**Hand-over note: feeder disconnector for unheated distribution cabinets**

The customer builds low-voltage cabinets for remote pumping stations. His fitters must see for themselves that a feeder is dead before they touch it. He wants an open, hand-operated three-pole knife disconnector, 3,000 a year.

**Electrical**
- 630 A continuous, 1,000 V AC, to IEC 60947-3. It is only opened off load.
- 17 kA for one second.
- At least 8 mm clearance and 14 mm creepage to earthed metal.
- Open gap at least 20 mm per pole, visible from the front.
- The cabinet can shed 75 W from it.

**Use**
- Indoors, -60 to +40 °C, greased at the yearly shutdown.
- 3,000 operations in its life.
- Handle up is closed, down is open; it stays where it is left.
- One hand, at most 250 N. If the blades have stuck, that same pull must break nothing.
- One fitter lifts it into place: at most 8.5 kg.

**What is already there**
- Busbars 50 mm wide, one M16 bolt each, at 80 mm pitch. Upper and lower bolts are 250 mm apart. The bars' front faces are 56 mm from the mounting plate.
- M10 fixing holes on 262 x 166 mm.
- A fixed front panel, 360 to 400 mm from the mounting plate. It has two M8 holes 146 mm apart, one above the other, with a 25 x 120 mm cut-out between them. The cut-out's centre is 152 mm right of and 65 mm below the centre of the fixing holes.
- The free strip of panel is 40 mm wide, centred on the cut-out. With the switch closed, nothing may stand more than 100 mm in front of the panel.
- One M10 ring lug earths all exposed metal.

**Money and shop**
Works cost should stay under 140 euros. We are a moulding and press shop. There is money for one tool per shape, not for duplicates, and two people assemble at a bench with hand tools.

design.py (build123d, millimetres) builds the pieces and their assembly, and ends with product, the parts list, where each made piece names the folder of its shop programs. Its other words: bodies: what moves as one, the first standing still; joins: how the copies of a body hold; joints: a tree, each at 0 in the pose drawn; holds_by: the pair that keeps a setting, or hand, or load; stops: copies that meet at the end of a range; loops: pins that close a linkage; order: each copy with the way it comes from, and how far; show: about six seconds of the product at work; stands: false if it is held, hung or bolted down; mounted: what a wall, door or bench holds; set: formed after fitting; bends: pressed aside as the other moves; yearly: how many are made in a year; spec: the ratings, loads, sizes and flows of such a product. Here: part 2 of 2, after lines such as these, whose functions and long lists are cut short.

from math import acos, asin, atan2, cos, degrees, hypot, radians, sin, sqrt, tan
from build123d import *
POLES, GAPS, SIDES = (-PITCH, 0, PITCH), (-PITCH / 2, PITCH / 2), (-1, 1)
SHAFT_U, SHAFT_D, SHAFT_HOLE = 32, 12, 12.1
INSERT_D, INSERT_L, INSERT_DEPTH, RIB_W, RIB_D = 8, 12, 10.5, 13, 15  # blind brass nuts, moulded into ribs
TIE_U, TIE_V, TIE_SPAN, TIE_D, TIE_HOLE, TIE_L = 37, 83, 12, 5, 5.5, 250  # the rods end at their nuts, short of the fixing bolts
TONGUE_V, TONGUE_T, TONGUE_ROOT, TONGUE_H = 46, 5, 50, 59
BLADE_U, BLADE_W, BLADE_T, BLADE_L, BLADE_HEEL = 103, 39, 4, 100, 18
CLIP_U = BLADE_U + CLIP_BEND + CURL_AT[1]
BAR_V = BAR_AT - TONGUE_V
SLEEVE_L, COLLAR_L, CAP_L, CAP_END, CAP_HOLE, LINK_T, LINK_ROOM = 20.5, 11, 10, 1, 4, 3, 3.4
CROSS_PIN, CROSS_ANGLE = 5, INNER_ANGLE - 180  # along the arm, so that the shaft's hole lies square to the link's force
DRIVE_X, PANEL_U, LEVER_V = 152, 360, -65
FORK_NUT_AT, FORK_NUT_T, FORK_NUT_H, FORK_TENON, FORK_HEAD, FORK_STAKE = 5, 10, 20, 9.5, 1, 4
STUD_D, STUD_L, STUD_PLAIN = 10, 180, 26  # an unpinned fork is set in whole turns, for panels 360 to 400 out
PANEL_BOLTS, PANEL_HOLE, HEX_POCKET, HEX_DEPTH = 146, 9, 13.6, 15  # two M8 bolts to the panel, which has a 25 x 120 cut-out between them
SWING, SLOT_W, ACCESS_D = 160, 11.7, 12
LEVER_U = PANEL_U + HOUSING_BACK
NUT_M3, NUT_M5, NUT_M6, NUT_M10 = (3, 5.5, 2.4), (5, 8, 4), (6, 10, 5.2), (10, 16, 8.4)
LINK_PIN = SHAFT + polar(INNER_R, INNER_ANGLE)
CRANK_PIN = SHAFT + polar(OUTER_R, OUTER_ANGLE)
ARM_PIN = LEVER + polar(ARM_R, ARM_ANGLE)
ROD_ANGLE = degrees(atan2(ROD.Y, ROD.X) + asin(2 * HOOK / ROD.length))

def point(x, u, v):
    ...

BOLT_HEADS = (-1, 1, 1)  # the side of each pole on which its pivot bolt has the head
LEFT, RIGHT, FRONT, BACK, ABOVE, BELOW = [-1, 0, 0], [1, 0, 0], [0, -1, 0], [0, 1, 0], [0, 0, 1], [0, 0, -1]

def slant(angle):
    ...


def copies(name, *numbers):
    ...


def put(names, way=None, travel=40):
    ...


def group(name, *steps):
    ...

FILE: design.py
def pole_steps(n):
    a, b, eight = 2 * n - 1, 2 * n, range(8 * n - 7, 8 * n + 1)
    head, tail = (LEFT, RIGHT) if BOLT_HEADS[n - 1] < 0 else (RIGHT, LEFT)
    return [
        group(f"upper terminal {n}", put(f"Terminal-{a}"), put(f"Contact tongue-{n}", FRONT)),
        group(f"lower terminal {n}", put(f"Terminal-{b}"), put(f"Hinge tongue-{n}", FRONT)),
        group(f"springs {n}", put(f"Spring carrier-{a}"), put(f"Spring carrier-{b}", RIGHT),
              *[{**put(f"Contact spring-{k}", ABOVE), "turn": {"at": point(POLES[n - 1], CLIP_U, 0), "axis": ABOVE, "angle": 180}} for k in (a, b)]),
        # Off the tongues the blades close onto the carriers, so pliers spread a clip only 0.6 further than it sits
        group(f"blades {n}", put(f"Blade-{a}"), put(f"Spacer pin-{n}", RIGHT), put(f"Blade-{b}", RIGHT), put(f"@springs {n}", FRONT, 60)),
        group(f"pole {n}", put(f"Pole block-{n}"), put(copies("Plate nut", *eight), FRONT),  # they come moulded in
              put(f"@upper terminal {n}", FRONT), put(f"@lower terminal {n}", FRONT),
              *[put(copies(name, *eight), FRONT, 80) for name in ("Plate washer", "Plate lock washer", "Plate screw")],
              put(f"@blades {n}", FRONT, 60), *[put(f"Disc spring-{k}", way) for k, way in enumerate((LEFT, LEFT, RIGHT, RIGHT), 4 * n - 3)],
              put(f"Dished washer-{a}", LEFT), put(f"Dished washer-{b}", RIGHT),
              put(f"Pivot bolt-{n}", head, 60), put(f"Pivot nut-{a}", tail), put(f"Pivot nut-{b}", tail)),
    ]


def made(name, material, finish, **more):
    return {name: {"folder": name.lower().replace(" ", "_"), "material": material, "finish": finish, **more}}


def thread(male, d, pitch, start, end):
    return {"male": male, "d": d, "pitch": pitch, "from": [0, 0, start], "to": [0, 0, end]}


STEEL, STRONG_STEEL, ZINC, COPPER, TIN = "mild steel S235", "structural steel S355", "zinc steel", "copper ETP", "tin"
TIE_THREAD, STUD_THREAD = 20, (STUD_L - STUD_PLAIN) / 2
SIX = range(1, 7)

product = {
    "name": "Three-pole 630 A knife disconnector",
    "yearly": 3000,
    "pieces": {
        **made("Pole block", "BMC", "#cfcac6 plastic"),
        **made("Spacer", "PA6-GF30 V0", "#d9cba0 plastic"),
        **made("Side insulator", "phenolic laminate", "#5a2814 plastic"),
        **made("Drive shield", "phenolic laminate", "#5a2814 plastic"),
        **made("Side plate", "steel C45", ZINC),
        **made("Foot", STRONG_STEEL, ZINC),  # cold-forming strip S355MC to EN 10149-2
        **made("Earth tab", STEEL, ZINC),
        **made("Tie rod", STEEL, ZINC, threads=[thread(True, TIE_D, 0.8, z, z + TIE_THREAD) for z in (0, TIE_L - TIE_THREAD)]),
        **made("Terminal", COPPER, TIN),
        **made("Contact tongue", COPPER, TIN, set=True),
        **made("Hinge tongue", COPPER, TIN, set=True),
        **made("Blade", COPPER, "copper"),
        **made("Spring carrier", STEEL, ZINC),
        **made("Spacer pin", STEEL, ZINC),
        **made("Contact spring", "spring steel", ZINC),
        **made("Dished washer", "spring steel", ZINC),
        **made("Crossbar", "pultruded GRP", "#b4b2ae plastic"),
        **made("Bar sleeve", "PA6 V0", "#e6e2e0 plastic"),
        **made("Bar cap", "PA6 V0", "#e6e2e0 plastic"),
        **made("Collar", "PA6-GF30 V0", "black plastic"),
        **made("Link", STRONG_STEEL, ZINC),
        **made("Inner crank", "sintered steel", ZINC),
        **made("Link pin", "cold-heading steel C10C", ZINC, set=True),
        **made("Shaft", "alloy steel 42CrMo4", ZINC),
        **made("Crank plate", "alloy steel 42CrMo4", ZINC),  # as sold, 30 HRC
        **made("Right fork half", STRONG_STEEL, ZINC),  # cold-forming strip S355MC to EN 10149-2
        **made("Left fork half", STRONG_STEEL, ZINC),  # cold-forming strip S355MC to EN 10149-2
        **made("Fork nut", STEEL, ZINC, set=True, threads=[thread(False, STUD_D, 1.5, 0, FORK_NUT_T)]),
        **made("Stud", "steel C45", ZINC, threads=[thread(True, STUD_D, 1.5, z, z + STUD_THREAD) for z in (0, STUD_L - STUD_THREAD)]),
        **made("Fork pin", "cold-heading steel C10C", ZINC),
        **made("Handle housing", "PA6-GF30 V0", "#ecebe6 plastic"),
        **made("Lever axle", "bolt steel 23MnB4", ZINC),
        **made("Detent spring", "spring steel", ZINC, flexible=True),
        **made("Lever core", "steel C45", ZINC),
        **made("Left grip", "PA6-GF30", "black plastic"),
        **made("Right grip", "PA6-GF30", "black plastic"),
        "Tie lock washer": {"bought": "conical spring washer M5, DIN 6796, 5.3 x 11 x 1.2", "material": "spring steel", "finish": ZINC, "grams": 0.7},
        "Tie nut": {"bought": "hexagon nut M5, DIN 934, class 8", "material": ZINC, "finish": ZINC, "grams": 1.1,
                    "threads": [thread(False, 5, 0.8, 0, NUT_M5[2])]},
        "Earth bolt": {"bought": "ISO4017 M10x30", "finish": ZINC},
        "Earth washer": {"bought": "ISO7089 M10", "finish": ZINC},
        "Earth lock washer": {"bought": "spring lock washer M10, DIN 127 B, 10.2 x 18.1 x 2.2", "material": ZINC, "finish": ZINC, "grams": 2.6},
        "Earth nut": {"bought": "ISO4032 M10", "finish": ZINC},
        "Plate washer": {"bought": "ISO7089 M5", "finish": ZINC},
        "Plate lock washer": {"bought": "spring lock washer M5, DIN 127 B, 5.1 x 9.2 x 1.2", "material": ZINC, "finish": ZINC, "grams": 0.4},
        "Plate screw": {"bought": "ISO4017 M5x16", "finish": ZINC},
        "Plate nut": {"bought": "knurled brass insert M5 for moulding in, closed end, 8 x 12", "material": "brass", "finish": "brass", "grams": 3.2,
                      "threads": [thread(False, 5, 0.8, 0, -INSERT_DEPTH)]},
        "Disc spring": {"bought": "disc spring DIN 2093 A, 12.5 x 6.2 x 0.7, 660 N", "material": "spring steel 51CrV4", "finish": "blackened steel", "grams": 0.5},
        "Pivot bolt": {"bought": "hexagon bolt with shank, ISO 4014 M6 x 30, 8.8", "material": ZINC, "finish": ZINC, "grams": 8.5,
                       "threads": [thread(True, 6, 1, -12, -30)]},
        "Pivot nut": {"bought": "ISO4032 M6", "finish": ZINC},  # two a bolt: the first seats the dished washers, the second locks it
        "Shaft bush": {"bought": "wrapped composite bush 12 x 14 x 10", "material": "mild steel strip with sintered bronze and PTFE lining",
                       "finish": "tin-plated steel", "grams": 3.1},
        "Detent screw": {"bought": "TAPPING 2.9x9.5", "finish": ZINC},
        "Pin clip": {"bought": "DIN6799 7"},
        "Shaft clip": {"bought": "DIN6799 8", "finish": "blackened steel"},
        "Cross pin": {"bought": "slotted spring pin ISO 8752 5 x 24, heavy duty, 17.54 kN", "material": "spring steel", "finish": "oiled spring steel", "grams": 2.3},
        "Locknut": {"bought": "ISO4032 M10", "finish": ZINC},
        "Grip screw": {"bought": "ISO7045 M3x12", "finish": "blackened steel"},
        "Grip nut": {"bought": "ISO4032 M3", "finish": "blackened steel"},
        "Grip rivet": {"bought": "tubular rivet 4 x 0.5 x 10, DIN 7340, steel, grips 7.6", "material": ZINC, "finish": ZINC, "grams": 0.5, "set": True},
    },
    "bodies": {  # loose pins and their clips are listed with one of the two bodies that they join
        "frame": [],
        "lever": ["Lever core-1", "Left grip-1", "Right grip-1", "Grip rivet-1", *copies("Grip screw", 1, 2), *copies("Grip nut", 1, 2)],
        "rod": ["Stud-1", *copies("Pin clip", 1, 2),
                *[c for name in ("Right fork half", "Left fork half", "Fork nut", "Locknut", "Fork pin") for c in copies(name, 1, 2)]],
        "shaft": ["Shaft-1", *copies("Crank plate", 1, 2, 3), *copies("Shaft clip", 1, 2, 3),
                  *[c for name in ("Inner crank", "Cross pin", "Link pin") for c in copies(name, 1, 2)]],
        "left link": ["Link-1"],
        "right link": ["Link-2"],
        "blades": ["Crossbar-1", *copies("Collar", 1, 2, 3, 4), *copies("Bar sleeve", 1, 2, 3, 4), *copies("Bar cap", 1, 2),
                   *copies("Disc spring", *range(1, 13)), *copies("Spacer pin", 1, 2, 3), *copies("Pivot bolt", 1, 2, 3),
                   *[c for name in ("Blade", "Spring carrier", "Contact spring", "Dished washer", "Pivot nut") for c in copies(name, *SIX)]],
    },
    "joins": [
        *[[f"Contact tongue-{n}", f"Terminal-{2 * n - 1}", how] for n in (1, 2, 3) for how in ("stake", "solder")],  # soft solder: the copper stays hard
        *[[f"Hinge tongue-{n}", f"Terminal-{2 * n}", how] for n in (1, 2, 3) for how in ("stake", "solder")],
        *[[f"Pole block-{n // 8 + 1}", f"Plate nut-{n + 1}", "overmould"] for n in range(24)],
        ["Shaft bush-1", "Pole block-2", "glue"],
        *[[c, "Crossbar-1", "glue"] for c in copies("Bar cap", 1, 2)],
        *[[c, "Shaft-1", "press"] for c in copies("Crank plate", 1, 2, 3)],
        *[[f"Link pin-{n}", f"Inner crank-{n}", "stake"] for n in (1, 2)],
        *[[f"Contact spring-{n}", f"Blade-{k}", "snap"] for a in (1, 3, 5) for n in (a, a + 1) for k in (a, a + 1)],
        *[[f"Cross pin-{n}", c, "press"] for n in (1, 2) for c in ("Shaft-1", f"Inner crank-{n}")],
        *[[f"Fork nut-{n}", f"{hand} fork half-{n}", "stake"] for n in (1, 2) for hand in ("Left", "Right")],
        ["Lever axle-1", "Handle housing-1", "press"],  # knurled
        ["Grip rivet-1", "Right grip-1", "stake"],
    ],
    "joints": [
        {"name": "lever", "type": "hinge", "on": "frame", "moves": "lever", "at": point(DRIVE_X, LEVER_U, LEVER_V), "axis": RIGHT, "range": [0, SWING],
         "holds_by": ["Detent spring-1", "Left grip-1"]},
        # The other hinges follow the lever through the loops: the shaft by 96 degrees, the blades by 50
        {"name": "rod", "type": "hinge", "on": "lever", "moves": "rod", "at": point(DRIVE_X, ARM_PIN.X, ARM_PIN.Y), "axis": RIGHT},
        {"name": "shaft", "type": "hinge", "on": "frame", "moves": "shaft", "at": point(0, SHAFT_U, 0), "axis": LEFT},
        {"name": "blades", "type": "hinge", "on": "frame", "moves": "blades", "at": point(0, BLADE_U, -TONGUE_V), "axis": RIGHT,
         "holds_by": ["Blade-3", "Hinge tongue-2"]},  # the disc springs squeeze all three hinges; one pair is named
        *[{"name": name, "type": "hinge", "on": "shaft", "moves": name, "at": point(x, LINK_PIN.X, LINK_PIN.Y), "axis": RIGHT}
          for name, x in zip(("left link", "right link"), GAPS)],
    ],
    "loops": [
        {"between": ["rod", "shaft"], "at": point(DRIVE_X, CRANK_PIN.X, CRANK_PIN.Y), "axis": RIGHT},
        *[{"between": [name, "blades"], "at": point(x, BLADE_U, BAR_V), "axis": RIGHT} for name, x in zip(("left link", "right link"), GAPS)],
    ],
    "stops": [{"joint": "lever", "at": at, "between": ["Left grip-1", "Handle housing-1"]} for at in (0, SWING)],  # both halves meet it
    "bends": [["Detent spring-1", c] for c in ("Left grip-1", "Right grip-1")],
    "order": [
        *pole_steps(1), *pole_steps(2), *pole_steps(3),
        *[group(f"link {n}", put(f"Inner crank-{n}"), put(f"Link-{n}", RIGHT), put(f"Link pin-{n}", RIGHT)) for n in (1, 2)],
        group("earth", put("Earth tab-1"), put("Earth bolt-1", ABOVE, 80),
              *[put(c, BELOW) for c in ("Earth washer-1", "Earth washer-2", "Earth lock washer-1", "Earth nut-1")]),
        group("shaft", put("Shaft-1"), *[put(f"Crank plate-{n}", RIGHT) for n in (1, 2, 3)], put("Shaft clip-3", BACK)),
        group("rod", put("Stud-1"), *[put(f"{name}-{n}", slant(ROD_ANGLE + 180 * n)) for name in ("Locknut", "Fork nut") for n in (1, 2)],
              put(copies("Right fork half", 1, 2), RIGHT), put(copies("Left fork half", 1, 2), LEFT)),
        group("lever", put("Right grip-1"), put("Lever core-1", LEFT), put("Left grip-1", LEFT),
              put(copies("Grip nut", 1, 2), RIGHT), put(copies("Grip screw", 1, 2), LEFT), put("Grip rivet-1", LEFT)),
        group("drive", put("Handle housing-1"), put("@lever", FRONT, 100), put("Lever axle-1", RIGHT), put("Pin clip-3", BACK, 60),
              put("Detent spring-1", BACK), put("Detent screw-1", BACK), put("@rod", BACK, 60), put("Fork pin-2", RIGHT), put("Pin clip-2", BACK)),
        put("@pole 2"), put("Shaft bush-1", RIGHT), put(copies("Spacer", 1, 2), LEFT), put(copies("Spacer", 3, 4), RIGHT),
        put("@pole 1", FRONT, 60), put("@pole 3", FRONT, 60), put(copies("Tie rod", 1, 2, 3, 4), LEFT, TIE_L),
        put("Side insulator-1", LEFT), put("Drive shield-1", RIGHT), put("Side plate-1", LEFT), put("Side plate-2", RIGHT),
        put(copies("Foot", 1, 2), LEFT), put(copies("Foot", 3, 4), RIGHT), put("@earth", LEFT),
        put("@link 1", BACK, 130), put("@link 2", BACK, 130), put("@shaft", RIGHT, 300),  # it lines up its three bearings before the stack is tightened
        put(copies("Tie lock washer", 1, 2, 3, 4), LEFT), put(copies("Tie lock washer", 5, 6, 7, 8), RIGHT),
        put(copies("Tie nut", 1, 2, 3, 4), LEFT), put(copies("Tie nut", 5, 6, 7, 8), RIGHT),
        put(copies("Shaft clip", 1, 2), BACK), put(copies("Cross pin", 1, 2), slant(CROSS_ANGLE), 50),
        *[{**put(f"Collar-{n}"), "path": [[s * LINK_T, 0, 0], [0, -60, 0]]} for n, s in enumerate(2 * SIDES, 1)],
        put(copies("Bar sleeve", 1, 2, 3, 4), FRONT, 60), put("Crossbar-1", LEFT, 260), put("Bar cap-1", LEFT),
        {**put("Bar cap-2"), "path": [[CAP_L + 1, 0, 0], [0, -60, 0]]},
        put("@drive", FRONT, 160), put("Fork pin-1", RIGHT), put("Pin clip-1", BACK),
    ],
    "show": [{"move": {"lever": SWING}, "seconds": 3}, {"move": {"lever": 0}, "seconds": 3}],
    "stands": False,
    "mounted": [*copies("Foot", 1, 2, 3, 4), "Handle housing-1"],  # by the cabinet builder's bolts
    "spec": {
        "volts": 1000, "amps": 630, "hz": 50, "ka": 17, "bil_kv": 8, "watts_lost": 60, "cooling": "AN", "ip": 0, "grams": 7640,
        "celsius": [-60, 40],
        "mates": [*[[c, "lug M16"] for c in copies("Terminal", *SIX)], ["Earth bolt-1", "stud M10"],
                  ["Foot-1", "slots 11 on 262 x 166"], ["Handle housing-1", f"holes {PANEL_BOLTS}"]],
        "work": [{"drive": "lever", "by": "arm", "out": "blades", "travel": 50, "newtons": 60000}],  # N mm: dry friction of contacts and hinges
        "loads": [{"joint": "lever", "newtons": 314}, {"on": "Contact tongue-2", "newtons": 350, "way": RIGHT}],  # hand; fault current
    },
}
